**Kick-off: rodless pneumatic cylinder, 32 mm bore**

Our customers supply machine builders, who bolt such cylinders into pick-and-place and transfer machines. They ask for a rodless pneumatic linear cylinder with its own guided table, so that the load bolts straight on. Each machine is different, so builders want to pipe, adjust and replace the unit without taking the machine apart.

**Performance**
- 32 mm bore, 320 mm stroke, double acting; air normally at 0.5 MPa, at most 0.8 MPa.
- 57 kg pressing down on the table at up to 300 mm/s; 5 kg at 1,000 mm/s. It must stop these loads itself.
- 65 N of side push on the table.
- Each end of the stroke can be shortened by up to 10 mm.

**Fit**
- At most 650 mm long, 120 mm wide and 75 mm high; at most 7 kg.
- Load: four M6 screws on a 64 mm square.
- Machine frame: four screws on 75 by 567 mm, either M8 from below or M6 from above.
- Two Rc 1/8 air connections, both on one end face.
- Position sensing by the usual slide-in cylinder switches, 6.2 mm wide, bought by the user.

**Environment**
- Indoors, 5 to 60 °C, with workshop dust settling on the unit.

**Business**
- 1,200 a year.
- Factory cost of no more than €190, assembled and tested.

We have CNC mills and lathes, saws, a press shop, a small moulding shop and an assembly room. Outside suppliers do castings, forgings, extrusions, sheet metal, powder metal, rubber, gears, springs, heat treatment and plating. Standard pneumatic seals and fasteners come from stock.

Please come back with a layout, the reasons behind it, and an honest list of what still has to be tested.

---

**1. What the air gives and what the load asks**

The bore has 804 mm², so thrust is 402 N at 0.5 MPa and 643 N at 0.8 MPa. The 57 kg press with 559 N. At a friction of 0.2 they take 112 N, and the remaining 290 N accelerate 58 kg, table group included, at 5 m/s². That reaches 300 mm/s within 9 mm. With the 5 kg load, 6 kg gain 65 m/s² and reach 1,000 mm/s within 8 mm. Thrust is ample; stopping is the harder case: 58 kg at 300 mm/s carry 2.6 J, and 6 kg at 1,000 mm/s carry 3.0 J.

**2. Getting the force out of the tube**

A closed tube with a magnetic coupling cannot leak through a slit. But the coupling must hold more than 643 N, and if it slips, the load runs free. I choose a slit tube: a 4 mm neck passes a 5.5 mm slit and joins piston and table positively.

**3. Closing a slit that a neck runs through**

- A polyurethane belt seals from inside. Its arched underside completes the bore, so piston seals and end gaskets meet a full circle. Beads on its two ribs snap over the slit's throat and hold it up when a chamber is vented.
- A 0.15 mm stainless band keeps dust out. It is bonded to a soft backing, whose hooks catch under the groove's lips.
- At the table the belt dips 6.7 mm through the yoke and the band rises 12.5 mm over a roller. Acetal separators part them, ramps on the wear rings lay the belt back, and scrapers press the band home.

**4. A tube that pressure tries to open**

At 0.8 MPa each half is pushed out with 25.6 N per mm of length, 19.5 mm above the middle of the 7 mm floor. That gives 499 N mm per mm over 7²/6 mm², or 61 MPa; direct pull makes it 65 MPa, against a yield strength of about 170 MPa for 6063-T6. The stress comes and goes with every stroke, and anodising lowers fatigue strength, so a pressure-pulse test must show the tube's life.

As a beam on 567 mm, counting only two flanks of 20 by 33 mm, the tube sees 11 MPa and sags less than 0.3 mm under 57 kg at mid-span.

**5. A guide within 120 by 75 mm**

A size 15 ball rail with its carriage is about 24 mm high. On top of a 46 mm tube it leaves 5 mm for a table with M6 threads. Beside a narrower tube it fits, but rail and carriage would take a large share of €190.

Acetal strips on the hard-anodised tube need no added rail. Two top strips carry the load: 559 N on about 1,430 mm² is 0.39 MPa. Strips on 45 degree faces hold the table down and centred. An adjusting arm takes up their play, and a sprung side strip answers the side push. Top and slope strips have 0.6 mm of end play, because they grow 0.4 mm more than the table up to 60 °C.

**6. Keeping guide loads off the piston**

A sintered coupler is close along the stroke, with 0.06 mm in the table's pocket and 0.2 mm in the yoke's notch. It can rise 0.6 mm, and the yoke can roll in the bore, so the table's position does not force the piston. The stops meet the table, so this play does not shift the end positions.

Thrust acts 28.5 mm below the coupler's middle: 643 N × 28.5 mm = 18.3 N m. Two acetal wear rings, 121 mm apart, take it with 151 N each.

**7. Stopping at full stroke and at a trimmed end**

An air cushion, made with a turned spigot and a needle at each end, stops every full stroke, so that shock absorbers wear only at trimmed ends. The 10 mm spigot enters a seal in the piston and traps air over about the last 19 mm; the needle sets its escape. I estimate 3.5 J for this cushion at 0.5 MPa.

A 10 mm trim leaves about 9 mm of it, good for about 3.5 J × 9/19 = 1.7 J, too little for the rated loads of 2.6 and 3.0 J. So each stop block also carries a shock absorber with 12 mm of stroke in an M14 x 1.5 thread. Over the 11.5 mm used, thrust at 0.8 MPa adds 643 N × 11.5 mm = 7.4 J, which makes 10.0 and 10.4 J; I ask for 15 J a stroke and 700 N of thrust. To the absorber these loads are like 222 kg at 300 mm/s and 21 kg at 1,000 mm/s, and whether one type damps both has to be tested; if none does, each load needs its own type.

At full stroke the absorber's rod rests 0.5 mm behind the stop bolt's face. For a trimmed end the absorber is screwed forward until its body stands there instead, and locked with its nut on the block's outer face. A weak thread locker, renewed at each setting, keeps the nut from shaking loose. A hexagon nut of 17 mm would stand 0.8 mm above the table, in the way of a wide load; this one is turned from 16 mm bar to 17.6 mm across its corners and stays 0.2 mm below.

M8 stop bolts set the ends and trim up to 12 mm each. The blocks butt on the head covers. Moved away from them, they hold by friction: each clamp's toe pulls with about 3.5 kN, and two clamps, two faces and a friction of 0.2 give 2.8 kN.

**8. Both air lines at one end**

An outside return pipe would add fittings and be easily knocked. Instead, two 6 mm passages run through the extrusion. The near cover's middle port feeds the near chamber; its left port feeds the far chamber through the left passage. Spare ports are plugged, so piping can move to the far end. The covers differ only in the side of the needle and its bleed hole, which puts both needles on the cylinder's left.

**9. Making 1,200 a year for €190**

- Extruded: tube, table, yoke, arm, belt and backing. The tube is extruded with a bridge over the slit, which is then milled out; otherwise the die's 32 mm core would hang on a 5.5 mm tongue. For the yoke, extrusion and milling avoid casting tools at this volume.
- Milled from 6061-T6: head covers, which need their crossing drillings whatever the blank, and stop blocks.
- Turned: pistons, spigots, needles, stoppers, spacers, absorber nuts and the guide roller.
- Injection moulded: bearing strips, wear rings, separators, belt clamps, port covers and table end covers.
- Pressed and sintered: block clamps and coupler.
- Rubber moulded: scrapers. Die cut: felt grease retainers. Cut from strip: band and formed backup spring.
- Bought: seals, O-rings, screws, nuts, plugs, pins, retaining rings, two shock absorbers and two 30 by 10 by 4 mm magnets for the switches.

**10. Assembly and service**

1. Fit spigots, gaskets, O-rings, needles and plugs to the covers.
2. Put the spring and side strip in the table's left skirt; slide in the arm and the other strips.
3. Fit magnets, separators, wear rings, retainers and pistons to the yoke, and pin the pistons.
4. Thread the belt through the yoke, add coupler, roller and table, then thread the band.
5. Fit the end covers, which trap the top and slope strips.
6. Slide the carriage into the tube with its guide slack, set the screws, and run a stroke each way to snap belt and band home.
7. Slide on the stop blocks, screw on the head covers, fit the belt clamps, then screw in the shock absorbers, which reach over a band screw, and test for leaks.

Play, cushions and stops are set from outside. Two hoses connect the unit; only the optional switches need cables.

**11. Check against the brief**

- Bore and stroke: met, 32 and 320 mm.
- 0.8 MPa: static tube stress met, 65 MPa against about 170 MPa; fatigue and leakage at the slit to be tested.
- 57 kg at 300 mm/s and 5 kg at 1,000 mm/s: thrust met; cushion and strip wear to be tested. Full load at full speed would carry 29 J and needs far more than this cushion.
- 65 N sideways: to be tested; the spring should press with about 85 N.
- Trim of 10 mm: travel met, 12 mm. Energy of the rated loads there met, at most 10.4 J against the 15 J asked of the shock absorber; its damping of both loads to be tested. With the blocks moved in beyond the cushion, 200 mm/s is the most until tests show that their friction holds against the absorber.
- Size: met, 612 by 108 by 68 mm where 650 by 120 by 75 mm are allowed, with the shock absorbers reaching 16 mm past each end face, above the ports.
- Mass: to be tested; estimated at 6.1 kg.
- M6, M8 and Rc 1/8 connections: met, with the load's M6 on a 64 mm square, the frame's screws on 75 by 567 mm and both ports on the near end face; M6 frame screws are reached from above, so the unit can be changed in place.
- Switches: their grooves fit; magnetic field to be tested.
- 5 to 60 °C: strip growth met; seals and belt to be tested.
- Dust: to be tested.
- €190: not costed, and the two shock absorbers weigh on it; suppliers' quotes and our own hours must be added up before release. Plain strips, the extruded yoke and near-identical covers serve it.

Open hazards: the table closes to 8 mm from the stop blocks, and the unit has no guard, so the machine must guard the stroke. We must ask the buyers whether their machines will. There is no brake, so an upright or sloping stroke would drop its load when the air fails: there the machine needs a spring-applied lock on the load, sized for its weight plus 643 N of thrust. Whether buyers plan such strokes, and will fit that lock, is also still to be asked. Hanging loads and moments need ratings from tests.

design.py (build123d, millimetres) builds the pieces and their assembly, and ends with product, the parts list, where each made piece names the folder of its shop programs. Its other words: bodies: what moves as one, the first standing still; joins: how the copies of a body hold; joints: a tree, each at 0 in the pose drawn; flexible: thin and springy; stops: copies that meet at the end of a range; couples: gears, screws, belts and cables; order: each copy with the way it comes from, and how far; show: about six seconds of the product at work; stands: false if it is held, hung or bolted down; mounted: what a wall, door or bench holds; bends: pressed aside as the other moves; in_place: wound, tied or threaded where it sits; carries: the load of its use; yearly: how many are made in a year; spec: the ratings, loads, sizes and flows of such a product; drives: what moves each axis; tools: tool points with their payload. Part 1 of 2:

FILE: design.py
"""Rodless pneumatic cylinder with slide bearing guide: 32 mm bore, centralized ports, two stop blocks."""

import math
from functools import cache

from build123d import *


# y runs along the stroke from the near end face. Sections are given as (u, z), u being the distance from the middle plane.

# ---- Main sizes
LENGTH = 580
BORE = 32  # H11
AXIS_Z = 23
WIDTH = 88
TABLE_Y = 200  # where the table stands

# ---- Tube
WALL_Z, LAND_Z, LAND_U = 50, 46, 13
FLOOR_Z, FLOOR_U = 33.5, 32  # floor of the two guide channels
LIP_U, LIP_Z, OVERHANG = 30, 47, 7  # the 45 degree guide face under each outer wall
FLANK_U, FLANK_Z = 41, 33  # the flanks step in under the walls
HOOK_U, HOOK_H = 39.5, 3.6  # a level ledge behind each guide face takes the block clamps
GROOVE_W, GROOVE_Z = 15, 44.5  # dust band groove
UNDERCUT, TROUGH_U, TROUGH_Z = 0.4, 6.2, 43.2  # its edges, into which the band's backing snaps
CATCH_Z, CATCH_H, CATCH_LEAD = 44.4, 0.2, 0.6  # the lips that hold the backing's hooks, and the ramps that lead them in
SLIT_W, THROAT_Z, SLIT_TOP_W, SLIT_RAMP = 5.5, (41.4, 41.7), 6.5, 30  # the slit widens over its throat, and the belt's beads catch there
LEDGE_W, LEDGE_Z, CHAMFER_W, CHAMFER_Z = 8.2, 41, 11, 39.4  # seat of the seal belt
SWITCH_Z, SWITCH_MOUTH, SWITCH_W, SWITCH_DEPTH = (17, 26), 4, 6.4, 5  # grooves for slide-in cylinder switches 6.2 wide
ENTRY_L, ENTRY_W, ENTRY_DEPTH, ENTRY_R = 48, 6.6, 2.5, 16  # each flank's grooves lose their lips at one end, where the switches go in
SUPPORT_Z, SUPPORT_H, SUPPORT_DEPTH = 8, 5, 4.5  # groove for side supports
RELIEF_U, RELIEF_W, RELIEF_DEPTH = 11, 10, 0.8  # under the base
PASSAGE_U, PASSAGE_Z, PASSAGE_D = 23, 12.5, 6  # lengthwise air passages
TIE_PITCH, TIE_THREAD = 29, 16  # square of the cover screws
LEAD_IN, MOUTH = 0.8, 0.4  # chamfers that a seal passes, and those on holes
GUIDE_LEAD, HOOK_LEAD = 0.6, 1  # chamfers at the ends of the guide faces and of the walls' tops, and countersinks at the ledges

# ---- Head covers
COVER_L, COVER_H, CROWN_W, CROWN_H = 32, 48, 27.5, 1.5
BOSS_D, BOSS_L = 31.9, 10
GASKET_D, GASKET_W, GASKET_Y = 28, 3.2, 36
TIE_HOLE, CAP_BORE, CAP_DEPTH = 5.5, 9.5, 5.3
MOUNT_U, MOUNT_Y, MOUNT_D, MOUNT_BORE, MOUNT_DEPTH, MOUNT_THREAD = 37.5, 6.5, 6.8, 11, 6.5, 16
PORT_D, PORT_PITCH, PORT_CORE, PORT_DEPTH = 9.728, 0.907, 8.5, 8  # Rc 1/8 (ISO 7-1); the taper of ports and plugs is drawn parallel
BOTTOM_D, BOTTOM_CORE, BOTTOM_DEPTH = 7.723, 6.4, 9  # Rc 1/16 (ISO 7-1) in the bottom ports
SPOT_D, SPOT_DEPTH, BARB_Z = 11, 2.5, 1.8  # recess for the port covers, and their barb
PRY_W, PRY_DEPTH = 3, 2  # notch for a hook in a port cover's rim
PLUG_L, BOTTOM_PLUG_L = 6, 5
FRONT_U, FRONT_Z = 22, 21  # front port of the far chamber
CROSS_Y, CROSS_Z, LOW_Y = 16.5, 28.5, 22  # side ports
GALLERY_D, GALLERY_Y = 6, 20
SEAT_D, SEAT_DEPTH = 9, 1.15  # for the passage O-rings
SLOT_W, SLOT_Z, SLOT_R = 18, 45.6, 2.9  # way for belt, band and clamp
BAND_SCREWS = [(-4, 23), (4, 23)]
BELT_SCREW = (0, 7.5)
BAND_SCREW_D, BAND_SCREW_L = 3, 4  # tightened to 0.1 N m
NEEDLE_Y = 26.5
NEEDLE_STEPS = [(8, 3), (6.8, 14.4), (6.6, 15), (5, 24), (4.2, 35), (3.3, 42)]  # ring seat, seal bore and its run-out, M5, stem room, valve seat
BLEED_U, BLEED_D = 11, 2

# ---- Air cushion
SPIGOT_D, SPIGOT_BORE, SPIGOT_SEAT, SPIGOT_OUT, SPIGOT_TAPER, SPIGOT_TIP = 10, 6, 10, 29, 4, 8
SPIGOT_PRESS = 0.04
NEEDLE_SUNK, NEEDLE_L, NEEDLE_HEAD_D, NEEDLE_HEAD_L = 6, 34, 6.7, 6  # the cone seats before the head reaches the end of its bore
NEEDLE_GROOVE_D, NEEDLE_GROOVE_AT, NEEDLE_GROOVE_W = 3.9, 2.5, 2.3
NEEDLE_THREAD, NEEDLE_STEM_D, NEEDLE_CONE, NEEDLE_TIP_D = (7.6, 15), 3.6, 8, 2
NEEDLE_SLOT_W, NEEDLE_SLOT_DEPTH, RETAINING_T = 1.2, 1.2, 0.25

# ---- Stop blocks
BLOCK_W, BLOCK_L, BLOCK_H = 92, 24, 17.5
SPUR_W, SPUR_H = 27, 3  # reaches down over the land; it butts on the head cover, as the clamps do
BLOCK_SCREW_U, BLOCK_SCREW_PITCH, BLOCK_BORE = 24, 11, 10  # away from the cover, four M5 at 5 N m hold 2.8 kN at a friction of 0.2
STOP_U, STOP_Z = 11, 59  # axes of the stop bolt (right) and the absorber (left), and of the table's stoppers
ABSORBER_D, ABSORBER_PITCH = 14, 1.5  # M14 x 1.5 for a shock absorber
ABSORBER_L, ABSORBER_ROD_D, ABSORBER_RUN, ABSORBER_BACK = 67, 5, 12, 0.5  # at full stroke its rod rests this far behind the stop bolt's face
ABSORBER_NUT_W, ABSORBER_NUT_D, ABSORBER_NUT_T = 16, 17.6, 5  # its corners are turned down, to pass under a wide load and over the head cover's crown
BOLT_D, BOLT_L, BOLT_OUT = 8, 30, 7.5  # screwed further in, a stop bolt trims up to 12 off the stroke
HOOK_PLAY = 0.5  # keeps a clamp off the guide face
HEEL_W, HEEL_GAP = 4, 0.3  # the gap lies between clamp and block before the screws are drawn up
KEY_U, KEY_W, KEY_L = 16.5, 3, 16  # a key on each clamp's heel locates it under the block
KEYSEAT_W, KEYSEAT_L, KEYSEAT_DEPTH = 3.6, 18.2, 1.5  # leaves the key 0.3 of play each way
EDGE = 0.4  # broken edges

# ---- Table
TABLE_L, TABLE_W, TABLE_Z = 132, 108, 68
SKIRT_U, SKIRT_Z = 45, 41.5
GAP = 1  # between table and tube
TOP_GROOVE_U, TOP_GROOVE_DEPTH = (6.5, 19.5), 0.5
TEE_Z, TEE_MOUTH, TEE_W, TEE_LIP, TEE_DEPTH = 62, 4.5, 8, 2, 7  # T-groove along the right flank
LOAD_PITCH, LOAD_THREAD = 64, 13  # four M6 for the load
RECESS_W, RECESS_L = 87, 10.5
END_SCREW_U, END_SCREW_Z, END_THREAD = 29, 61.5, 10
CHANNEL_W, CHANNEL_Z, ARCH_R, ARCH_TOP_Z, ARCH_FILLET = 17, 50, 130, 60, 4  # way of the dust band, with room for a taut one
POCKET_D, POCKET_Z = 30, 55.2  # for the coupler
ADJUST_Y, ADJUST_Z, ADJUST_BORE, ADJUST_DEPTH = (-41, 0, 41), 55.5, 5, 13
SIDE_SCREW_Y, SIDE_Z = (-23, 23), 46
SIDE_POCKET_U, SIDE_POCKET_H, SIDE_POCKET_RUN, SIDE_POCKET_R = 48.7, 6, 89, 8  # its round ends shut the side bearing in, and leave it and its spring room to give way
PIVOT, PIVOT_R, ARM_U, ARM_Z = (23, 46), 2.5, 27, 57.5  # the adjusting arm rocks on a bead

# ---- Bearing strips (width at the back, thickness)
TOP_STRIP, SLOPE_STRIP, SIDE_STRIP = (9, 2.5), (7.4, 2.5), (5.8, 2.5)
TOP_STRIP_U, SIDE_STRIP_L = 39, 98.6
DOVETAIL = 20  # flanks of the top and slope strips, which hang captive in their grooves
PIP_D, PIP_PITCH, PIP_PRESS = 1.6, 60, 0.04  # four pips keep the side strip in its pocket
STRIP_PLAY, END_PLAY = 0.3, 0.6  # across and along; a strip grows 0.4 more than the table up to 60 C
STRIP_LEAD = 3, 0.8  # length and depth of the lead-in
NOSE_L, NOSE_IN = 1, 0.5  # the flanks taper at each end, to find their groove
GREASE_PITCH, GREASE_GROOVE = 20, 0.5
LEAF_T, LEAF_W, LEAF_L, LEAF_CROWN, LEAF_RISE, LEAF_ANGLE, LEAF_R = 0.76, 5, 96, 6, 0.55, 3, 3.5
LEAF_FREE = 2  # degrees by which the backup spring is bent further than it sits: it presses with 85 N, against a rated side load of 65

# ---- Table end covers
END_WALL, DRAFT = 2, 1
END_CORNER_R, END_FLOOR_R = 1.2, 1  # inside corners
GATE_RELIEF_W, GATE_RELIEF_DEPTH, GATE_RELIEF_DRAFT = 3, 0.6, 15  # notches in the rim clear the gate marks of the bearing strips
END_BORE, END_BORE_DEPTH, END_BOSS_D = 8.8, 2.6, 11.4
SPACER_D, SPACER_BORE = 6, 4.3
STOPPER_D, STOPPER_BODY_D, STOPPER_PROUD = 7, 9, 0.5
SCRAPER_W, SCRAPER_Z, SCRAPER_RIB, SCRAPER_PRESS, SHOE_PRESS = 14, 52, 1.6, 0.3, 0.2

# ---- Piston group, about the bore's axis
YOKE_L, YOKE_D, YOKE_BORE, YOKE_SEAT_D, YOKE_SEAT_Y = 140, 30, 20, 24, 53
NECK_L, NECK_W, FLANGE_W, FLANGE_Z, RIB_W, RIB_Z = 56, 4, 14, (23.5, 25.5), 7, (28.8, 31.5)
OPENING_W, OPENING_Z, OPENING_R = 14.4, 6, 2.9  # where the belt dives into the yoke
KEEL_W, KEEL_Z, ROOF, HAUNCH = 2.8, 11.4, ((5.9, 10), (3.1, 13.8)), ((6, 13.5), (2, 17.2))
YOKE_CORE, YOKE_SOCKET = 19.6, 35  # the bore as extruded, and how deep it is finished
NOTCH_L = 18
PIN_Y, PIN_D, PIN_L = 47, 4, 26
PEG_D, PEG_L, PEG_Z = 3, 6, 26
PISTON_D, PISTON_HEAD, PISTON_SHANK, PISTON_PLAY = 31, 16, 34, 0.04
SEAL_D, SEAL_W, SEAL_AT = 24, 3.5, 5.5  # groove of the piston seal, from the piston's face
CUSHION_D, CUSHION_W, CUSHION_AT, CUSHION_MOUTH = 16, 4.8, 2, 12.5  # groove in which the cushion seal floats
CUSHION_SEAL_D, CUSHION_SEAL_W = 15, 4
BYPASS_D, BYPASS_CIRCLE, BYPASS_DEPTH, BYPASS_COUNT = 3, 17.5, 4.5, 4  # lead the incoming air from behind that seal to the piston's face
CUSHION_BORE, CUSHION_DEPTH = 11, 29
RAMP_L, RAMP_DROP = 12, 3
RING_L, RING_D, RING_CROWN, RING_FLAT, RING_DRAFT, RETAINER_T = 15, 31.75, 13, 15.5, 0.6, 2
RING_RAMP_W, RING_RAMP_L, RING_RAMP_DROP = 12, 12.5, 2.3  # lays the belt back into the slit
MAGNET_L, MAGNET_W, MAGNET_T, MAGNET_U, MAGNET_PLAY = 30, 10, 4, 10.7, 0.1  # over 5 mT along the switch grooves, where a switch needs 3
CORNER_D, CORNER_IN = 4, 1.2  # reliefs in the corners of a magnet's pocket
SEPARATOR_W, SEPARATOR_L, WING_W, WING_L = 5.1, 22, 12, 12
COUPLER_H, COUPLER_NOTCH_W, COUPLER_PLAY = 6.1, 7.3, 0.06
NOTCH_PLAY = 0.2  # of the coupler, as sintered, in the yoke's notch
ROLLER_D, ROLLER_W, ROLLER_BORE, ROLLER_Z, SHAFT_D, SHAFT_L = 8, 9, 3.1, 53, 3, 28

# ---- Seal belt and dust band
BELT_TOP_Z, BELT_BODY_Z, BELT_RIB, BELT_LIP, BELT_PLAY = 43.2, 40.8, 0.85, 0.8, 0.1
BEAD, BEAD_PULL = 0.35, 0.1  # how far each rib's bead reaches over the slit's throat, and how far it draws the belt up
BELT_DIP, BELT_INSET = 6.7, 1
BAND_W, BAND_T, BAND_INSET = 12.7, 0.15, 16
BACKING_T, BACKING_CATCH, BACKING_INSET = 0.5, 0.3, 32.5  # soft resin under the band; each hook reaches so far under the groove's lip
BACKING_W, BACKING_DROP = 14.7, 1.1  # across its edges, and how far its hooks hang under its web
HUMP_RUN, HUMP_R = 56, 85
TAB_W, TAB_T, TAB_Z = 17, 1.6, (37.5, 46.5)
CLAMP_W, CLAMP_L, CLAMP_T, CLAMP_NOSE, TONGUE_W = 14.2, 29, 1.6, (3, 0.9), 2
TOOTH_H, TOOTH_PITCH, TEETH = 0.4, 4, 5  # bite into the belt

# ---- Worked out
TUBE_L = LENGTH - 2 * COVER_L
END_TO_TABLE = COVER_L + BLOCK_L + BOLT_OUT + STOPPER_PROUD + TABLE_L / 2
STROKE = LENGTH - 2 * END_TO_TABLE  # 320
ABSORBER_AT = BOLT_OUT - ABSORBER_BACK - ABSORBER_RUN  # front of its body, from the block's inner face
ABSORBER_OVER = ABSORBER_L - ABSORBER_AT - BLOCK_L - COVER_L  # how far it reaches past the end face
BODY_L = TABLE_L - 2 * RECESS_L  # the table between its end covers
UNDER_Z = WALL_Z + GAP
RISERS = FRONT_Z + 1, CROSS_Z + 1  # depth of the left and the right drilling from the base
ARM_L = BODY_L - END_PLAY
SPACER_L, STOPPER_L, STOPPER_STEP = RECESS_L - END_BORE_DEPTH, RECESS_L + STOPPER_PROUD, RECESS_L - END_WALL - 0.05
TIES = [(i * TIE_PITCH / 2, AXIS_Z + k * TIE_PITCH / 2) for i in (-1, 1) for k in (-1, 1)]
BLOCK_SCREWS = [(i * BLOCK_SCREW_U, k * BLOCK_SCREW_PITCH / 2) for i in (-1, 1) for k in (-1, 1)]
LOAD_HOLES = [(i * LOAD_PITCH / 2, k * LOAD_PITCH / 2) for i in (-1, 1) for k in (-1, 1)]
ROOT2 = math.sqrt(2)
SLOPE_MID = (LIP_U + OVERHANG / 2 - 0.3, LIP_Z - OVERHANG / 2 + 0.3)  # where the slope bearings run
HUMP = ROLLER_Z + ROLLER_D / 2 - GROOVE_Z
HUMP_FOOT_R = (HUMP_RUN**2 + HUMP**2) / (2 * HUMP) - HUMP_R
ARCH_Z = ARCH_TOP_Z - ARCH_R
BAND_Z, HOOK_Z = GROOVE_Z + BACKING_T, LIP_Z - OVERHANG
HOOK_MOUTHS = [(i * (HOOK_U - HOOK_H / 2), HOOK_Z - HOOK_H / 2) for i in (-1, 1)]
LIP_EDGE_Z = AXIS_Z + math.sqrt(BORE**2 - CHAMFER_W**2) / 2  # where the belt's seat meets the bore
SLIT_RISE = 1 / math.tan(math.radians(SLIT_RAMP))
SLIT_TOP_Z = THROAT_Z[1] + SLIT_RISE * (SLIT_TOP_W - SLIT_W) / 2
DOVETAIL_LEAN = math.tan(math.radians(DOVETAIL))
LEAF_RAMP = LEAF_RISE / math.tan(math.radians(LEAF_ANGLE))
MAGNET_CORNERS = [(i * (MAGNET_L / 2 + MAGNET_PLAY - CORNER_IN), k * (MAGNET_W / 2 + MAGNET_PLAY - CORNER_IN)) for i, k in ((1, 1), (-1, 1), (-1, -1), (1, -1))]
BYPASSES = [(BYPASS_CIRCLE / 2 * math.cos(a), PISTON_HEAD, BYPASS_CIRCLE / 2 * math.sin(a)) for a in (2 * math.pi * (k + 0.5) / BYPASS_COUNT for k in range(BYPASS_COUNT))]
DIP_RUN = (YOKE_L - NECK_L) / 2
DIP_R = (DIP_RUN**2 + BELT_DIP**2) / (4 * BELT_DIP)
SHAFT_GROOVE, SHAFT_SEAT = SHAFT_D + 0.1, ROLLER_Z - SHAFT_D / 2 - AXIS_Z - FLANGE_Z[1]
PISTON_FACE = YOKE_L / 2 + PISTON_HEAD

LOW = (Align.CENTER, Align.CENTER, Align.MIN)
CUT = Mode.SUBTRACT


# ---- Helpers

def rounded(points):
    """A face through corners (a, b) or (a, b, radius)."""
    face = Face(Wire.make_polygon([p[:2] for p in points]))
    face = face if face.normal_at().Z > 0 else Face(Wire.make_polygon([p[:2] for p in points[::-1]]))
    for a, b, *radius in points:
        if radius:
            face = face.fillet_2d(radius[0], [face.vertices().sort_by_distance((a, b, 0))[0]])
    return face


def left(points):
    """The other half of a section, in the order that closes it."""
    return [(-u, *rest) for u, *rest in points[::-1]]


def both_sides(points):
    return rounded(points + left(points))


def across(section, y=0):
    """A section (x, z) stood up at y; it extrudes toward -y."""
    return Plane.XZ.offset(-y) * section


def bore(at, along, *steps, point=180, mouth=0):
    """Stepped holes into the part that is being built, at one point or a list of them: (diameter, depth) for each step, the drill's point, and a chamfer at the mouth."""
    starts = [0, *(depth for _, depth in steps)]
    outline = [(0, 0), *((d / 2, z) for (d, depth), start in zip(steps, starts) for z in (start, depth)), (0, starts[-1] + steps[-1][0] / 2 / math.tan(math.radians(point / 2)))]
    if mouth:
        outline[1:2] = [(steps[0][0] / 2 + mouth, 0), (steps[0][0] / 2, mouth)]
    tool = Solid.revolve(Plane.XZ * rounded(outline), 360, Axis.Z)
    with Locations(*[Plane(point, z_dir=along) for point in (at if isinstance(at, list) else [at])]):
        add(tool, mode=CUT)


def tapped(d, pitch, depth):
    """The steps of a blind thread, with its core hole three pitches deeper."""
    return (d, depth), (round(d - pitch, 1), depth + 3 * pitch)


def turned(points, axis=Axis.Z):
    """A solid of revolution from (radius, place along the axis) corners."""
    plane = Plane.XZ if axis == Axis.Z else Plane.XY
    with BuildPart() as part:
        revolve(plane * rounded(points), axis)
    return part.part


def drafted(section, height, angle=DRAFT):
    """A prism on z = 0 whose walls lean in by the draft."""
    with BuildPart() as prism:
        extrude(section, height)
        draft(prism.faces().filter_by(lambda face: abs(face.normal_at().Z) < 0.1), Plane.XY, angle)
    return prism.part


def slope_point(along, out):
    """A point measured from the middle of the guide face: down along it, and out of the tube's overhang."""
    return SLOPE_MID[0] + (along - out) / ROOT2, SLOPE_MID[1] - (along + out) / ROOT2


def dovetail(width, thickness):
    """The corners of a bearing strip's groove: across the strip, and back from its running face."""
    floor = (width + STRIP_PLAY) / 2
    mouth = floor - (thickness - GAP) * DOVETAIL_LEAN
    return [(-mouth, GAP), (-floor, thickness), (floor, thickness), (mouth, GAP)]


def slope_seat():
    """The side of a keel that faces the overhang, from the top down, with the groove for a slope bearing."""
    return [(LIP_U - GAP, LIP_Z + GAP - GAP * ROOT2), *(slope_point(*corner) for corner in dovetail(*SLOPE_STRIP)),
            (LIP_U + OVERHANG - GAP, LIP_Z - OVERHANG + GAP - GAP * ROOT2, 0.4), (LIP_U + OVERHANG - GAP, FLOOR_Z + LIP_U + OVERHANG - FLOOR_U + 0.4, 0.4)]


def on_flank(z):
    """The u that lies one gap off the land's flank at height z."""
    return LAND_U + LAND_Z + GAP * ROOT2 - z


def band_z(y):
    """Underside of the dust band's backing, y from the table's middle."""
    if abs(y) < HUMP_RUN * HUMP_R / (HUMP_R + HUMP_FOOT_R):
        return GROOVE_Z + HUMP - HUMP_R + math.sqrt(HUMP_R**2 - y**2)
    return GROOVE_Z + HUMP_FOOT_R - math.sqrt(HUMP_FOOT_R**2 - max(HUMP_RUN - abs(y), 0) ** 2)


def belt_drop(y):
    """How far the seal belt lies under its seat, y from the table's middle."""
    run = min(max(abs(y) - NECK_L / 2, 0), DIP_RUN)
    if run < DIP_RUN / 2:
        return BELT_DIP - DIP_R + math.sqrt(DIP_R**2 - run**2)
    return DIP_R - math.sqrt(DIP_R**2 - (DIP_RUN - run) ** 2)


def lay(height, knots, inset):
    """The path of a strip from cover to cover: lines and arcs between the knots, which are measured from the table."""
    ys = [inset - TABLE_Y, *knots, LENGTH - inset - TABLE_Y]
    point = lambda y: Vector(0, TABLE_Y + y, height(y))
    flat = lambda a, b: abs(height(a) - height(b)) + abs(height(a) - height((a + b) / 2)) < 1e-6
    return Wire([Edge.make_line(point(a), point(b)) if flat(a, b) else Edge.make_three_point_arc(point(a), point((a + b) / 2), point(b)) for a, b in zip(ys, ys[1:])])


def belt_path():
    knots = sorted(side * (NECK_L / 2 + run) for side in (-1, 1) for run in (0, DIP_RUN / 2, DIP_RUN))
    return lay(lambda y: AXIS_Z + BORE / 2 - belt_drop(y), knots, BELT_INSET)


def band_path(inset):
    turn = HUMP_RUN * HUMP_R / (HUMP_R + HUMP_FOOT_R)
    return lay(band_z, [-HUMP_RUN, -turn, turn, HUMP_RUN], inset)


# ---- Fixed group

@cache
def tube_section():
    half = [(RELIEF_U - RELIEF_W / 2, 0), (RELIEF_U - RELIEF_W / 2 + RELIEF_DEPTH, RELIEF_DEPTH), (RELIEF_U + RELIEF_W / 2 - RELIEF_DEPTH, RELIEF_DEPTH), (RELIEF_U + RELIEF_W / 2, 0), (FLANK_U, 0, 1),
            (FLANK_U, SUPPORT_Z - SUPPORT_H / 2 - 1, 0.5), (FLANK_U - SUPPORT_DEPTH, SUPPORT_Z - SUPPORT_H / 2, 1), (FLANK_U - SUPPORT_DEPTH, SUPPORT_Z + SUPPORT_H / 2, 1), (FLANK_U, SUPPORT_Z + SUPPORT_H / 2 + 1, 0.5)]
    for z in SWITCH_Z:
        tee = [(FLANK_U, SWITCH_MOUTH, 0.4), (FLANK_U - 1.5, SWITCH_MOUTH, 0.4), (FLANK_U - 1.5, SWITCH_W, 0.4), (FLANK_U - SWITCH_DEPTH, SWITCH_W, 0.5)]
        half += [(u, z - w / 2, r) for u, w, r in tee] + [(u, z + w / 2, r) for u, w, r in tee[::-1]]
    # Outer wall, guide face, the clamps' ledge and the channel
    half += [(FLANK_U, FLANK_Z, 0.5), (WIDTH / 2, FLANK_Z, 0.5), (WIDTH / 2, WALL_Z, 0.6), (LIP_U, WALL_Z, 0.5), (LIP_U, LIP_Z, 0.5), (LIP_U + OVERHANG, HOOK_Z, 0.5),
             (HOOK_U, HOOK_Z, 0.4), (HOOK_U, HOOK_Z - HOOK_H, 0.5), (FLOOR_U + HOOK_Z - HOOK_H - FLOOR_Z, HOOK_Z - HOOK_H, 0.5),
             (FLOOR_U, FLOOR_Z, 1), (LAND_U + LAND_Z - FLOOR_Z, FLOOR_Z, 1), (LAND_U, LAND_Z, 0.5)]
    # Groove of the dust band
    half += [(GROOVE_W / 2 + CATCH_LEAD, LAND_Z, 0.4), (GROOVE_W / 2, CATCH_Z + CATCH_H), (GROOVE_W / 2, CATCH_Z), (GROOVE_W / 2 + UNDERCUT, CATCH_Z - UNDERCUT),
             (GROOVE_W / 2 + UNDERCUT, TROUGH_Z, 0.4), (TROUGH_U, TROUGH_Z, 0.4), (TROUGH_U - 0.5, GROOVE_Z, 0.4)]
    # Slit: ramp, throat and its lead-in, ledge, and the seat of the belt's lip
    half += [(SLIT_TOP_W / 2, GROOVE_Z, 0.4), (SLIT_TOP_W / 2, SLIT_TOP_Z), (SLIT_W / 2, THROAT_Z[1]), (SLIT_W / 2, THROAT_Z[0]), (SLIT_W / 2 + (THROAT_Z[0] - LEDGE_Z) / SLIT_RISE, LEDGE_Z),
             (LEDGE_W / 2, LEDGE_Z), (LEDGE_W / 2, CHAMFER_Z), (CHAMFER_W / 2, LIP_EDGE_Z), (CHAMFER_W / 2, AXIS_Z)]
    with BuildSketch() as section:
        add(both_sides(half))
        with Locations((0, AXIS_Z)):
            Circle(BORE / 2, mode=CUT)
        with Locations((-PASSAGE_U, PASSAGE_Z), (PASSAGE_U, PASSAGE_Z)):
            Circle(PASSAGE_D / 2, mode=CUT)
    return section.sketch


def make_tube():
    lead = rounded([(-1, -1), (GUIDE_LEAD + 1, -1), (-1, GUIDE_LEAD + 1)])
    with BuildPart() as tube:
        extrude(across(tube_section()), TUBE_L / 2, both=True)
        for end in (-1, 1):
            bore([(x, end * TUBE_L / 2, z) for x, z in TIES], (0, -end, 0), *tapped(5, 0.8, TIE_THREAD), point=118)
            with Locations(Plane((0, end * TUBE_L / 2, AXIS_Z), z_dir=(0, -end, 0))):
                Cone(BORE / 2 + LEAD_IN, BORE / 2 - LEAD_IN, 2 * LEAD_IN, align=LOW, mode=CUT)
            # Lead-ins for the bearing strips, the stop blocks and their clamps
            with Locations(*[Plane((x, end * TUBE_L / 2, z), z_dir=(0, -end, 0)) for x, z in HOOK_MOUTHS]):
                Cone(HOOK_H / 2 + HOOK_LEAD, 0, HOOK_H / 2 + HOOK_LEAD, align=LOW, mode=CUT)
            extrude(Plane((0, end * TUBE_L / 2, WALL_Z), x_dir=(0, -end, 0), z_dir=(end, 0, 0)) * lead, WIDTH, both=True, mode=CUT)
            for side in (-1, 1):
                middle = (side * (LIP_U + OVERHANG / 2), end * TUBE_L / 2, LIP_Z - OVERHANG / 2)
                extrude(Plane(middle, x_dir=(0, -end, 0), z_dir=(-end, 0, end * side)) * lead, OVERHANG / ROOT2 + 1, both=True, mode=CUT)
            # Way in for the switches: on the left at the near end, on the right at the far end
            with BuildSketch(*[Plane.XY.offset(z) for z in SWITCH_Z]):
                with Locations((end * (FLANK_U - ENTRY_DEPTH + ENTRY_R), end * TUBE_L / 2)):
                    SlotCenterToCenter(2 * ENTRY_L, 2 * ENTRY_R, rotation=90)
            extrude(amount=ENTRY_W / 2, both=True, mode=CUT)
    return tube.part


@cache
def belt_slot():
    """The way through a head cover: its floor continues the boss."""
    with BuildSketch() as slot:
        with Locations((0, SLOT_Z)):
            Rectangle(SLOT_W, SLOT_Z - AXIS_Z, align=(Align.CENTER, Align.MAX))
        with Locations((0, AXIS_Z)):
            Circle(BOSS_D / 2, mode=CUT)
        fillet(slot.vertices(), SLOT_R)
    return slot.sketch


def head_cover(needle_side):
    """The middle port and the right passage feed this end's chamber; the left port feeds the other end through the left passage."""
    port = (PORT_D, PORT_DEPTH), (PORT_CORE, PORT_DEPTH + 1.5)
    face_y = COVER_L + BOSS_L
    with BuildPart() as cover:
        extrude(across(both_sides([(WIDTH / 2, 0), (WIDTH / 2, COVER_H), (CROWN_W / 2 + CROWN_H, COVER_H), (CROWN_W / 2, COVER_H + CROWN_H)])), -COVER_L)
        with Locations((0, 0, AXIS_Z)):
            add(turned([(0, COVER_L), (BOSS_D / 2, COVER_L), (BOSS_D / 2, GASKET_Y), (GASKET_D / 2, GASKET_Y), (GASKET_D / 2, GASKET_Y + GASKET_W), (BOSS_D / 2, GASKET_Y + GASKET_W),
                        (BOSS_D / 2, face_y - LEAD_IN), (BOSS_D / 2 - LEAD_IN, face_y), (0, face_y)], Axis.Y))
        extrude(across(belt_slot()), -COVER_L, mode=CUT)
        bore([(x, y, COVER_H + CROWN_H) for x, y in [*BAND_SCREWS, BELT_SCREW]], (0, 0, -1), (BAND_SCREW_D, COVER_H + CROWN_H - SLOT_Z + 1), mouth=MOUTH)
        bore([(x, 0, z) for x, z in TIES], (0, 1, 0), (CAP_BORE, CAP_DEPTH), (TIE_HOLE, COVER_L))
        # Front ports, cushion spigot, needle and its bleed hole
        bore((0, 0, AXIS_Z), (0, 1, 0), port[0], (PORT_CORE, GALLERY_Y), point=140, mouth=MOUTH)
        bore((-FRONT_U, 0, FRONT_Z), (0, 1, 0), *port, (PASSAGE_D, CROSS_Y + 1), point=140, mouth=MOUTH)
        bore((0, face_y, AXIS_Z), (0, -1, 0), (SPIGOT_D, SPIGOT_SEAT), (GALLERY_D, face_y - GALLERY_Y), mouth=MOUTH)
        bore((needle_side * WIDTH / 2, NEEDLE_Y, AXIS_Z), (-needle_side, 0, 0), *NEEDLE_STEPS, mouth=MOUTH)
        bore((needle_side * (WIDTH / 2 - NEEDLE_STEPS[0][1]), NEEDLE_Y, AXIS_Z), (-needle_side, 0, 0), (NEEDLE_STEPS[1][0], 1), mouth=MOUTH)
        bore((needle_side * BLEED_U, face_y, AXIS_Z), (0, -1, 0), (BLEED_D, face_y - NEEDLE_Y))
        bore((-WIDTH / 2, LOW_Y, PASSAGE_Z), (1, 0, 0), *port, (PASSAGE_D, WIDTH / 2 - PASSAGE_U - 1), mouth=MOUTH)
        for side, riser in zip((-1, 1), RISERS):
            # Side port, passage, bottom port and mounting hole (M8 from below)
            bore((side * WIDTH / 2, CROSS_Y, CROSS_Z), (-side, 0, 0), *port, (PASSAGE_D, WIDTH / 2), mouth=MOUTH)
            bore((side * PASSAGE_U, COVER_L, PASSAGE_Z), (0, -1, 0), (SEAT_D, SEAT_DEPTH), (PASSAGE_D, COVER_L - CROSS_Y - 1))
            bore((side * PASSAGE_U, CROSS_Y, 0), (0, 0, 1), (SPOT_D, SPOT_DEPTH), (BOTTOM_D, BOTTOM_DEPTH), (BOTTOM_CORE, BOTTOM_DEPTH + 1.5), (PASSAGE_D, riser), point=140)
            bore((side * MOUNT_U, MOUNT_Y, COVER_H), (0, 0, -1), (MOUNT_BORE, MOUNT_DEPTH), (MOUNT_D, COVER_H))
            bore((side * MOUNT_U, MOUNT_Y, 0), (0, 0, 1), (8, MOUNT_THREAD))
    return cover.part


def make_head_cover_near():
    return head_cover(-1)


def make_head_cover_far():
    return head_cover(1)


def make_cushion_spigot():
    r, seat = SPIGOT_D / 2, (SPIGOT_D + SPIGOT_PRESS) / 2
    with BuildPart() as spigot:
        add(turned([(0, -SPIGOT_SEAT), (seat - 0.5, -SPIGOT_SEAT), (seat, 1 - SPIGOT_SEAT), (seat, 0), (r, 0.5), (r, SPIGOT_OUT - SPIGOT_TAPER), (SPIGOT_TIP / 2, SPIGOT_OUT), (0, SPIGOT_OUT)]))
        bore((0, 0, SPIGOT_OUT), (0, 0, -1), (SPIGOT_BORE, SPIGOT_OUT + SPIGOT_SEAT))
    return spigot.part


def make_cushion_needle():
    head, groove, stem = NEEDLE_HEAD_D / 2, NEEDLE_GROOVE_D / 2, NEEDLE_STEM_D / 2
    start, end = NEEDLE_THREAD
    with BuildPart() as needle:
        add(turned([(0, 0), (head, 0), (head, NEEDLE_GROOVE_AT), (groove, NEEDLE_GROOVE_AT), (groove, NEEDLE_GROOVE_AT + NEEDLE_GROOVE_W), (head, NEEDLE_GROOVE_AT + NEEDLE_GROOVE_W),
                    (head, NEEDLE_HEAD_L - 0.3), (head - 0.3, NEEDLE_HEAD_L), (stem, NEEDLE_HEAD_L), (stem, start), (2.5, start), (2.5, end - 2.5 + stem), (stem, end),
                    (stem, NEEDLE_L - NEEDLE_CONE), (NEEDLE_TIP_D / 2, NEEDLE_L), (0, NEEDLE_L)]))
        Box(NEEDLE_HEAD_D + 1, NEEDLE_SLOT_W, NEEDLE_SLOT_DEPTH, align=LOW, mode=CUT)
    return needle.part


def make_port_cover():
    """A cup with a barb round its skirt, and a notch to hook it out by."""
    skirt, barb = SPOT_D / 2 + 0.04, SPOT_D / 2 + 0.2
    with BuildPart() as cap:
        add(turned([(0, 0), (skirt, 0), (skirt, BARB_Z - 0.7), (barb, BARB_Z - 0.5), (barb, BARB_Z), (skirt - 0.2, SPOT_DEPTH), (0, SPOT_DEPTH)]))
        bore((0, 0, SPOT_DEPTH), (0, 0, -1), (SPOT_D - 2.4, SPOT_DEPTH - 1))
        with Locations((-SPOT_D / 2, 0, 0)):
            Box(2 * PRY_DEPTH, PRY_W, SPOT_DEPTH, align=LOW, mode=CUT)
    return cap.part


@cache
def belt_section():
    """Its arched underside completes the bore, and its lips run out to feather edges on their seats. Two ledges bear the pressure.
    The beads on its ribs snap through the slit's throat and hold it up when a chamber is vented."""
    lip, ledge, stem, bead = CHAMFER_W / 2, LEDGE_W / 2 - 2 * BELT_PLAY, SLIT_W / 2 - BELT_PLAY, SLIT_W / 2 + BEAD
    seat = (CHAMFER_Z - LIP_EDGE_Z) / (lip - LEDGE_W / 2)
    ramp_z = lambda u: THROAT_Z[1] + SLIT_RISE * (u - SLIT_W / 2) - BEAD_PULL
    with BuildSketch() as section:
        with BuildLine():
            half = [(lip, LIP_EDGE_Z), (lip - BELT_LIP, LIP_EDGE_Z + seat * BELT_LIP), (stem, LEDGE_Z - 1.2), (ledge, LEDGE_Z - 0.8), (ledge, LEDGE_Z), (stem, LEDGE_Z),
                    (stem, ramp_z(stem)), (bead, ramp_z(bead)), (bead, ramp_z(bead) + 0.2), (stem - 0.1, BELT_TOP_Z), (stem - BELT_RIB + 0.1, BELT_TOP_Z), (stem - BELT_RIB, BELT_BODY_Z)]
            Polyline(*half, *left(half))
            ThreePointArc((-lip, LIP_EDGE_Z), (0, AXIS_Z + BORE / 2), (lip, LIP_EDGE_Z))
        make_face()
    return section.sketch


def make_seal_belt():
    """As it lies, bent down through the yoke."""
    with BuildPart() as belt:
        sweep(across(belt_section(), BELT_INSET), belt_path())
    return belt.part


def band_section():
    return both_sides([(BAND_W / 2, BAND_Z), (BAND_W / 2, BAND_Z + BAND_T)])


def make_dust_band():
    """As it lies, lifted over the guide roller."""
    with BuildPart() as band:
        sweep(across(band_section(), BAND_INSET), band_path(BAND_INSET))
    return band.part


def backing_section():
    """A web under the steel band, and two edges that show black beside it. A hook hangs from each, swings inward past the groove's lip and catches under it."""
    edge, catch = BACKING_W / 2, GROOVE_W / 2 + BACKING_CATCH
    foot, barb = GROOVE_Z - BACKING_DROP, CATCH_Z - BACKING_CATCH
    return both_sides([(edge - BACKING_T, GROOVE_Z), (edge - 0.35, foot), (edge + 0.1, foot), (catch, barb - 0.1), (catch, barb), (edge, barb + catch - edge),
                       (edge, BAND_Z + BAND_T), (BAND_W / 2, BAND_Z + BAND_T), (BAND_W / 2, BAND_Z)])


def make_band_backing():
    """Bonded under the dust band from one end of the tube to the other; the band's ends are bare."""
    with BuildPart() as backing:
        sweep(across(backing_section(), BACKING_INSET), band_path(BACKING_INSET))
    return backing.part


def make_belt_clamp():
    """An arch that stands astride the belt on the floor of the cover's slot, so that the screws' force goes into metal. The band is clamped on its top, z = 0.
    The teeth of its tongue bite into the belt, and its tab shuts the slot and takes the belt's pull."""
    plate, tongue, floor = -CLAMP_T, BELT_BODY_Z - BAND_Z, TAB_Z[0] - BAND_Z
    nose, drop = CLAMP_NOSE
    leg = [(SLIT_TOP_W / 2, plate), (CHAMFER_W / 2 + 0.4, floor), (CLAMP_W / 2 - 0.1, floor), (CLAMP_W / 2, plate)]
    with BuildPart() as clamp:
        extrude(across(both_sides([*leg, (CLAMP_W / 2, 0)]) & Pos(0, -BAND_Z) * belt_slot(), -0.5), CLAMP_L + 0.5, dir=(0, 1, 0))
        # The nose leads in under the band and over the belt
        for lead in ([(CLAMP_L - nose, 0), (CLAMP_L, -drop), (CLAMP_L, 0)], [(CLAMP_L, plate), (CLAMP_L - 1, floor), (CLAMP_L, floor)]):
            extrude(Plane.YZ * rounded(lead), CLAMP_W, both=True, mode=CUT)
        with BuildSketch(Plane.XY.offset(plate)):
            with Locations((0, -TAB_T / 2)):
                RectangleRounded(TAB_W, TAB_T, 0.4)
        tab = clamp.pending_faces[0]
        extrude(amount=TAB_Z[1] - BAND_Z - plate, taper=DRAFT)
        extrude(tab, plate - floor, dir=(0, 0, -1), taper=DRAFT)
        with BuildSketch(Plane.XY.offset(plate)):
            with Locations((0, CLAMP_L / 2)):
                SlotOverall(CLAMP_L - 4, TONGUE_W, rotation=90)
        extrude(amount=plate - tongue, dir=(0, 0, -1), taper=DRAFT)
        with BuildSketch(Plane.YZ):
            with Locations((CLAMP_L / 2, tongue)), GridLocations(TOOTH_PITCH, 0, TEETH, 1):
                add(both_sides([(0.2, -TOOTH_H), (0.2 + TOOTH_H, 0)]))
        extrude(amount=TONGUE_W / 2 - 0.1, both=True)
    return clamp.part


def make_stop_block():
    with BuildPart() as block:
        Box(BLOCK_W, BLOCK_L, BLOCK_H, align=LOW)
        chamfer(block.edges().group_by(Axis.Z)[-1], EDGE)
        with Locations((0, 0, -SPUR_H)):
            Box(SPUR_W, BLOCK_L, SPUR_H, align=LOW)
        with BuildSketch():
            with Locations((-KEY_U, 0), (KEY_U, 0)):
                SlotOverall(KEYSEAT_L, KEYSEAT_W, rotation=90)
        extrude(amount=KEYSEAT_DEPTH, mode=CUT)
        bore([(x, y, BLOCK_H) for x, y in BLOCK_SCREWS], (0, 0, -1), (BLOCK_BORE, CAP_DEPTH), (TIE_HOLE, BLOCK_H))
        for x, d in ((-STOP_U, ABSORBER_D), (STOP_U, BOLT_D)):
            bore((x, -BLOCK_L / 2, STOP_Z - WALL_Z), (0, 1, 0), (d, BLOCK_L), mouth=MOUTH)
    return block.part


@cache
def clamp_section():
    """The screws draw its toe up under the level ledge, so that the wall is pinched and not spread; its heel then rocks onto the stop block."""
    heel, toe, sole = SPUR_W / 2 + GAP, HOOK_U - 0.4, HOOK_Z - HOOK_H + HOOK_PLAY
    root, neck = LIP_U + OVERHANG - HOOK_PLAY * ROOT2, LIP_U - GAP
    return rounded([(heel, WALL_Z - HEEL_GAP, 0.5), (heel, on_flank(heel), 1), (on_flank(FLOOR_Z + GAP), FLOOR_Z + GAP, 1), (FLOOR_U - 0.4, FLOOR_Z + GAP, 1), (FLOOR_U - 0.4 + sole - FLOOR_Z - GAP, sole, 1),
                    (toe, sole, 0.5), (toe, HOOK_Z, 0.4), (root, HOOK_Z, 1), (neck, HOOK_Z + root - neck, 0.5), (neck, WALL_Z - GAP, 0.5), (heel + HEEL_W + 1, WALL_Z - GAP, 0.5), (heel + HEEL_W, WALL_Z - HEEL_GAP, 0.5)])


def key_section():
    """It stands on the heel, and bears on the floor of its seat as the heel does on the block."""
    foot = WALL_Z - HEEL_GAP
    return Pos(KEY_U, 0) * both_sides([(KEY_W / 2, foot), (KEY_W / 2, foot + KEYSEAT_DEPTH, 0.5)])


def make_block_clamp():
    with BuildPart() as clamp:
        extrude(across(clamp_section()), BLOCK_L / 2, both=True)
        extrude(across(key_section()), KEY_L / 2, both=True)
        for end in (-1, 1):
            bore((BLOCK_SCREW_U, end * BLOCK_SCREW_PITCH / 2, WALL_Z), (0, 0, -1), (5, WALL_Z - FLOOR_Z))
    return clamp.part


def make_absorber_nut():
    """Turned from hexagon bar."""
    with BuildPart() as nut:
        with BuildSketch():
            RegularPolygon(ABSORBER_NUT_W / 2, 6, major_radius=False)
            Circle(ABSORBER_NUT_D / 2, mode=Mode.INTERSECT)
        extrude(amount=ABSORBER_NUT_T)
        Hole(ABSORBER_D / 2)
    return nut.part


# ---- Table

@cache
def table_section():
    """A fixed keel on the right; on the left a shorter one with the socket of the adjusting arm."""
    inner, outer = TOP_GROOVE_U
    low = TABLE_Z - TOP_GROOVE_DEPTH
    top = [(inner, TABLE_Z), (inner + TOP_GROOVE_DEPTH, low), (outer - TOP_GROOVE_DEPTH, low), (outer, TABLE_Z), (TABLE_W / 2, TABLE_Z, 1)]
    under = [(TABLE_W / 2, SKIRT_Z, 1), (SKIRT_U, SKIRT_Z, 0.5), (SKIRT_U, UNDER_Z, 0.4), *((TOP_STRIP_U - u, WALL_Z + z) for u, z in dovetail(*TOP_STRIP))]
    middle = [(on_flank(LAND_Z + GAP), LAND_Z + GAP, 0.5), (CHANNEL_W / 2, LAND_Z + GAP), (CHANNEL_W / 2, CHANNEL_Z)]
    keel = [(LIP_U - GAP, UNDER_Z, 0.4), *slope_seat(), (FLOOR_U - 0.4, FLOOR_Z + GAP, 1), (on_flank(FLOOR_Z + GAP), FLOOR_Z + GAP, 1)]
    u, z = PIVOT
    seat = z - PIVOT_R - 0.05
    socket = [(ARM_U + 0.8, UNDER_Z, 0.4), (ARM_U + 0.8, ARM_Z + 0.5, 0.5), (u - 1, ARM_Z + 0.5, 0.5), (u - 1, z), (u, z), (u, seat), (u + 3, seat - 3, 0.5), (on_flank(seat - 6), seat - 6, 0.5)]
    jaw = [(TABLE_W / 2, TEE_MOUTH), (TABLE_W / 2 - TEE_LIP, TEE_MOUTH), (TABLE_W / 2 - TEE_LIP, TEE_W), (TABLE_W / 2 - TEE_DEPTH, TEE_W)]
    tee = [(x, TEE_Z + w / 2, 0.5) for x, w in jaw] + [(x, TEE_Z - w / 2, 0.5) for x, w in jaw[::-1]]
    with BuildSketch() as section:
        add(rounded(top + tee + under + keel + middle + left(top + under + socket + middle)))
        with Locations((-u, z)):
            Circle(z - seat, mode=CUT)
    return section.sketch


def make_table():
    with BuildPart() as table:
        extrude(across(table_section()), TABLE_L / 2, both=True)
        # Recesses for the end covers; the keels end with them
        for end in (-1, 1):
            with Locations((0, end * TABLE_L / 2, 0)):
                Box(RECESS_W, 2 * RECESS_L, TABLE_Z, align=LOW, mode=CUT)
            bore([(side * END_SCREW_U, end * BODY_L / 2, END_SCREW_Z) for side in (-1, 1)], (0, -end, 0), *tapped(4, 0.7, END_THREAD), point=140)
        bore([(x, y, TABLE_Z) for x, y in LOAD_HOLES], (0, 0, -1), (6, LOAD_THREAD), (5, LOAD_THREAD + 1.6), point=140, mouth=MOUTH)
        # Arch for the dust band and pocket for the coupler
        rim = both_sides([(CHANNEL_W / 2, ARCH_TOP_Z - 20), (CHANNEL_W / 2, ARCH_TOP_Z, ARCH_FILLET)])
        revolve(across(rim), Axis((0, 0, ARCH_Z), (1, 0, 0)), mode=CUT)
        bore((0, 0, FLOOR_Z), (0, 0, 1), (POCKET_D, POCKET_Z - FLOOR_Z))
        # Pocket for the side bearing, and the adjusting screws
        with BuildSketch(Plane.XY.offset(SIDE_Z)):
            with Locations((SIDE_POCKET_R - SIDE_POCKET_U, 0)):
                SlotCenterToCenter(SIDE_POCKET_RUN, 2 * SIDE_POCKET_R, rotation=90)
        extrude(amount=SIDE_POCKET_H / 2, both=True, mode=CUT)
        bore([(-TABLE_W / 2, y, ADJUST_Z) for y in ADJUST_Y], (1, 0, 0), (ADJUST_BORE, ADJUST_DEPTH), (4, TABLE_W / 2 - ARM_U))
        bore([(-TABLE_W / 2, y, SIDE_Z) for y in SIDE_SCREW_Y], (1, 0, 0), (4, TABLE_W / 2 - SKIRT_U))
    return table.part


@cache
def arm_section():
    """The set screws push its upper leg in, so that its lower leg swings out under the overhang."""
    u, z = PIVOT
    seat = slope_seat()
    under = u + z - 1  # u + z along its underside
    heel = (under + seat[-1][0] - seat[-1][1]) / 2
    with BuildSketch() as section:
        add(rounded(left([(u, z), (u, ARM_Z, 0.5), (ARM_U, ARM_Z, 0.5), (ARM_U, seat[0][1] + seat[0][0] - ARM_U, 1), *seat[1:], (heel, under - heel, 0.5), (u, under - u)])))
        with Locations((-u, z)):
            Circle(PIVOT_R)
    return section.sketch


def make_adjusting_arm():
    with BuildPart() as arm:
        extrude(across(arm_section()), ARM_L / 2, both=True)
    return arm.part


def bearing_strip(width, thickness, length, lean):
    """Its running face looks up, with grease grooves across it and a lead-in at each end."""
    run, drop = STRIP_LEAD
    with BuildPart() as strip:
        extrude(across(both_sides([(width / 2, 0), (width / 2 - lean * thickness, thickness)])), length / 2, both=True)
        for end in (-1, 1):
            extrude(Plane.YZ * rounded([(end * (length / 2 - run), thickness), (end * length / 2, thickness), (end * length / 2, thickness - drop)]), width, both=True, mode=CUT)
        with BuildSketch(Plane.YZ):
            with Locations((0, thickness)), GridLocations(GREASE_PITCH, 0, 5, 1):
                Rectangle(GREASE_GROOVE * ROOT2, GREASE_GROOVE * ROOT2, rotation=45)
        extrude(amount=width, both=True, mode=CUT)
    return strip.part


def dovetail_strip(width, thickness):
    """Either end may go into the groove first: each has a tapered nose."""
    half = (BODY_L - END_PLAY) / 2
    body = bearing_strip(width, thickness, 2 * half, DOVETAIL_LEAN)
    with BuildPart() as strip:
        add(body)
        for end in (-1, 1):
            for side in (-1, 1):
                nose = rounded([(side * width / 2, end * (half - NOSE_L)), (side * (width / 2 - NOSE_IN), end * half), (side * width / 2, end * half)])
                extrude(nose, math.hypot(1, DOVETAIL_LEAN) * thickness, dir=(-side * DOVETAIL_LEAN, 0, 1), mode=CUT)
    return strip.part


def make_top_bearing():
    return dovetail_strip(*TOP_STRIP)


def make_slope_bearing():
    return dovetail_strip(*SLOPE_STRIP)


def make_side_bearing():
    body = bearing_strip(*SIDE_STRIP, SIDE_STRIP_L, 0)
    with BuildPart() as strip:
        add(body)
        with GridLocations(SIDE_POCKET_H + 2 * PIP_PRESS - PIP_D, PIP_PITCH, 2, 2):
            Cylinder(PIP_D / 2, SIDE_STRIP[1] - GAP, align=LOW)
    return strip.part


def make_backup_spring():
    """A strip with two short arches: its feet lie on the side bearing, and a set screw presses each crown."""
    shift = LEAF_T * math.tan(math.radians(LEAF_ANGLE) / 2)
    rise, fall = SIDE_SCREW_Y[1] - LEAF_CROWN / 2, SIDE_SCREW_Y[1] + LEAF_CROWN / 2
    inner, outer = LEAF_R, LEAF_R + LEAF_T
    under = [(rise - LEAF_RAMP, 0, outer), (rise, LEAF_RISE, inner), (fall, LEAF_RISE, inner), (fall + LEAF_RAMP, 0, outer), (LEAF_L / 2, 0)]
    over = [(LEAF_L / 2, LEAF_T), (fall + LEAF_RAMP + shift, LEAF_T, inner), (fall + shift, LEAF_RISE + LEAF_T, outer), (rise - shift, LEAF_RISE + LEAF_T, outer), (rise - LEAF_RAMP - shift, LEAF_T, inner)]
    with BuildPart() as leaf:
        extrude(across(both_sides(under + over)), LEAF_W / 2, both=True)
    return leaf.part


@cache
def end_cover_outline(inset=0):
    """It follows the tube: a flat over each wall, a tooth in each channel and an arch over the land."""
    u, top, toe = RECESS_W / 2 - 0.2, TABLE_Z - TOP_GROOVE_DEPTH, LIP_U + OVERHANG - 1.5
    neck = LIP_U - 1.5
    with BuildSketch() as outline:
        add(both_sides([(on_flank(LAND_Z + GAP), LAND_Z + GAP), (on_flank(FLOOR_Z + GAP), FLOOR_Z + GAP), (FLOOR_U - 1, FLOOR_Z + GAP), (toe, LIP_Z - OVERHANG - 1), (toe, LIP_Z - OVERHANG),
                        (neck, LIP_Z), (neck, UNDER_Z), (u, UNDER_Z), (u, top)]))
        if inset:
            offset(amount=-inset, kind=Kind.INTERSECTION)
    return outline.sketch


def end_cover_body():
    """Its back lies on z = 0 and its face looks up; its y is the cylinder's height."""
    return drafted(end_cover_outline(), RECESS_L)


def make_end_cover():
    depth = RECESS_L - END_WALL
    with BuildSketch() as room:
        add(end_cover_outline(END_WALL))
        with Locations((-END_SCREW_U, END_SCREW_Z), (END_SCREW_U, END_SCREW_Z)):
            Circle(END_BOSS_D / 2, mode=CUT)
        with Locations((0, SCRAPER_Z + SCRAPER_RIB)):
            Rectangle(SCRAPER_W + 2 * SCRAPER_RIB, 10, align=(Align.CENTER, Align.MAX), mode=CUT)
        fillet(room.vertices().filter_by(lambda v: abs(v.Y - END_SCREW_Z) > 0.1), END_CORNER_R)
    with BuildPart() as hollow:
        add(drafted(room.sketch, depth))
        fillet(hollow.faces().sort_by(Axis.Z)[-1].edges(), END_FLOOR_R)
    with BuildPart() as cover:
        add(end_cover_body())
        add(hollow.part, mode=CUT)
        with BuildSketch():
            with Locations((0, SCRAPER_Z + 0.15)):
                Rectangle(SCRAPER_W + 0.4, 10, align=(Align.CENTER, Align.MAX))
        extrude(amount=depth, taper=DRAFT, mode=CUT)
        for side in (-1, 1):
            with Locations((side * END_SCREW_U, END_SCREW_Z, RECESS_L - END_BORE_DEPTH)):
                Cone(END_BORE / 2, END_BORE / 2 + 0.1, END_BORE_DEPTH, align=LOW, mode=CUT)
            with Locations((side * END_SCREW_U, END_SCREW_Z, 0)):
                Cone(SPACER_D / 2 + 0.2, SPACER_D / 2 + 0.1, RECESS_L - END_BORE_DEPTH, align=LOW, mode=CUT)
            bore((side * STOP_U, STOP_Z, RECESS_L), (0, 0, -1), (STOPPER_D + 0.2, END_WALL))
            u, z = slope_point(0, GAP + END_WALL / 2)
            with BuildSketch():
                with Locations((side * TOP_STRIP_U, UNDER_Z + END_WALL / 2), Location((side * u, z), -side * 45)):
                    Rectangle(GATE_RELIEF_W, 2 * END_WALL)
            extrude(amount=GATE_RELIEF_DEPTH, taper=GATE_RELIEF_DRAFT, mode=CUT)
    return cover.part

def make_scraper():
    """A rubber block: its shoe presses the band's backing home in the groove, and its lip leans outward on the band; x runs outward along the stroke from the table's end, y is the height over the floor."""
    deep, band, under = RECESS_L - END_WALL, BAND_Z + BAND_T, LAND_Z + GAP + 0.5
    shoe = [(0, under - 0.5, 0.5), (2, band - SHOE_PRESS, 2), (3.6, band - SHOE_PRESS, 0.5), (4, under, 0.3)]
    lip = [(5, under, 0.3), (deep - 1, band - SCRAPER_PRESS), (deep - 0.6, band - SCRAPER_PRESS), (deep - 1.8, under + 0.5, 0.5)]
    with BuildPart() as scraper:
        extrude(Plane.XY * rounded([(0, SCRAPER_Z, 0.5), *shoe, *lip, (deep, under + 0.5, 0.5), (deep, SCRAPER_Z, 0.5)]), SCRAPER_W / 2, both=True)
    return scraper.part


def make_stopper():
    """It bears on the table's end and stands proud of the end cover."""
    body, face, step = STOPPER_BODY_D / 2, STOPPER_D / 2, STOPPER_STEP
    with BuildPart() as stopper:
        add(turned([(0, 0), (body, 0), (body, step - 0.3), (body - 0.3, step), (face, step), (face, STOPPER_L - 0.3), (face - 0.3, STOPPER_L), (0, STOPPER_L)]))
    return stopper.part


def make_spacer():
    with BuildPart() as spacer:
        Cylinder(SPACER_D / 2, SPACER_L, align=LOW)
        Hole(SPACER_BORE / 2)
    return spacer.part


# ---- Piston group, about the bore's axis

@cache
def yoke_section():
    """A pear-shaped tube under the neck; a keel in its roof runs between the belt's ribs."""
    with BuildSketch() as section:
        Circle(YOKE_D / 2)
        add(both_sides([HAUNCH[0], (*HAUNCH[1], 1), (NECK_W / 2, FLANGE_Z[0], 0.8), (FLANGE_W / 2, FLANGE_Z[0], 0.5), (FLANGE_W / 2, FLANGE_Z[1], 0.5), (RIB_W / 2, FLANGE_Z[1]), (RIB_W / 2, RIB_Z[1] + 0.5, 0.4)]))
        Circle(YOKE_CORE / 2, mode=CUT)
        add(both_sides([(ROOF[0][0], 0), (*ROOF[0], 1), (*ROOF[1], 0.5), (KEEL_W / 2, ROOF[1][1], 0.4), (KEEL_W / 2, KEEL_Z, 0.5)]), mode=CUT)
    return section.sketch


def make_yoke():
    with BuildPart() as yoke:
        extrude(across(yoke_section()), YOKE_L / 2, both=True)
        # The rib is arched like the dust band, and notched for the coupler
        with BuildSketch(Plane.YZ):
            with BuildLine():
                arch = ThreePointArc((-NECK_L / 2, RIB_Z[0]), (0, RIB_Z[1]), (NECK_L / 2, RIB_Z[0]))
                Polyline(arch @ 1, (NECK_L / 2, RIB_Z[1] + 1), (-NECK_L / 2, RIB_Z[1] + 1), arch @ 0)
            make_face()
        extrude(amount=RIB_W, both=True, mode=CUT)
        with Locations((0, 0, FLANGE_Z[1])):
            Box(FLANGE_W, NOTCH_L, RIB_Z[1], align=LOW, mode=CUT)
        for end in (-1, 1):
            # Beyond the neck the top is open for the belt, and the ends are turned for the wear rings
            with BuildSketch(Plane.XY.offset(OPENING_Z)):
                with Locations((0, end * (NECK_L + YOKE_L) / 2)):
                    RectangleRounded(OPENING_W, YOKE_L, OPENING_R)
            extrude(amount=RIB_Z[1], mode=CUT)
            with Locations((0, end * (NECK_L + YOKE_L) / 2, HAUNCH[1][1] + 1)):
                Box(YOKE_D, YOKE_L, RIB_Z[1], align=LOW, mode=CUT)
            seat = [(YOKE_SEAT_D / 2, YOKE_SEAT_Y), (YOKE_D, YOKE_SEAT_Y), (YOKE_D, YOKE_L / 2), (YOKE_SEAT_D / 2 - 0.5, YOKE_L / 2), (YOKE_SEAT_D / 2, YOKE_L / 2 - 0.5)]
            revolve(rounded([(r, end * y) for r, y in seat]), Axis.Y, mode=CUT)
            bore((0, end * YOKE_L / 2, 0), (0, -end, 0), (YOKE_BORE, YOKE_SOCKET))
            revolve(rounded([(YOKE_BORE / 2 - 0.5, end * (YOKE_L / 2 - 1)), (YOKE_BORE / 2 + 0.5, end * YOKE_L / 2), (YOKE_BORE / 2 - 0.5, end * YOKE_L / 2)]), Axis.Y, mode=CUT)
            bore((YOKE_D / 2, end * PIN_Y, 0), (-1, 0, 0), (PIN_D, YOKE_D))
            bore((0, end * NECK_L / 2, PEG_Z), (0, -end, 0), (PEG_D, PEG_L + 1), point=118)
        # A magnet's pocket in each flank
        with BuildSketch(Plane.YZ.offset(MAGNET_U), Plane.YZ.offset(-MAGNET_U - YOKE_D / 2)):
            Rectangle(MAGNET_L + 2 * MAGNET_PLAY, MAGNET_W + 2 * MAGNET_PLAY)
            with Locations(*MAGNET_CORNERS):
                Circle(CORNER_D / 2)
        extrude(amount=YOKE_D / 2, mode=CUT)
    return yoke.part
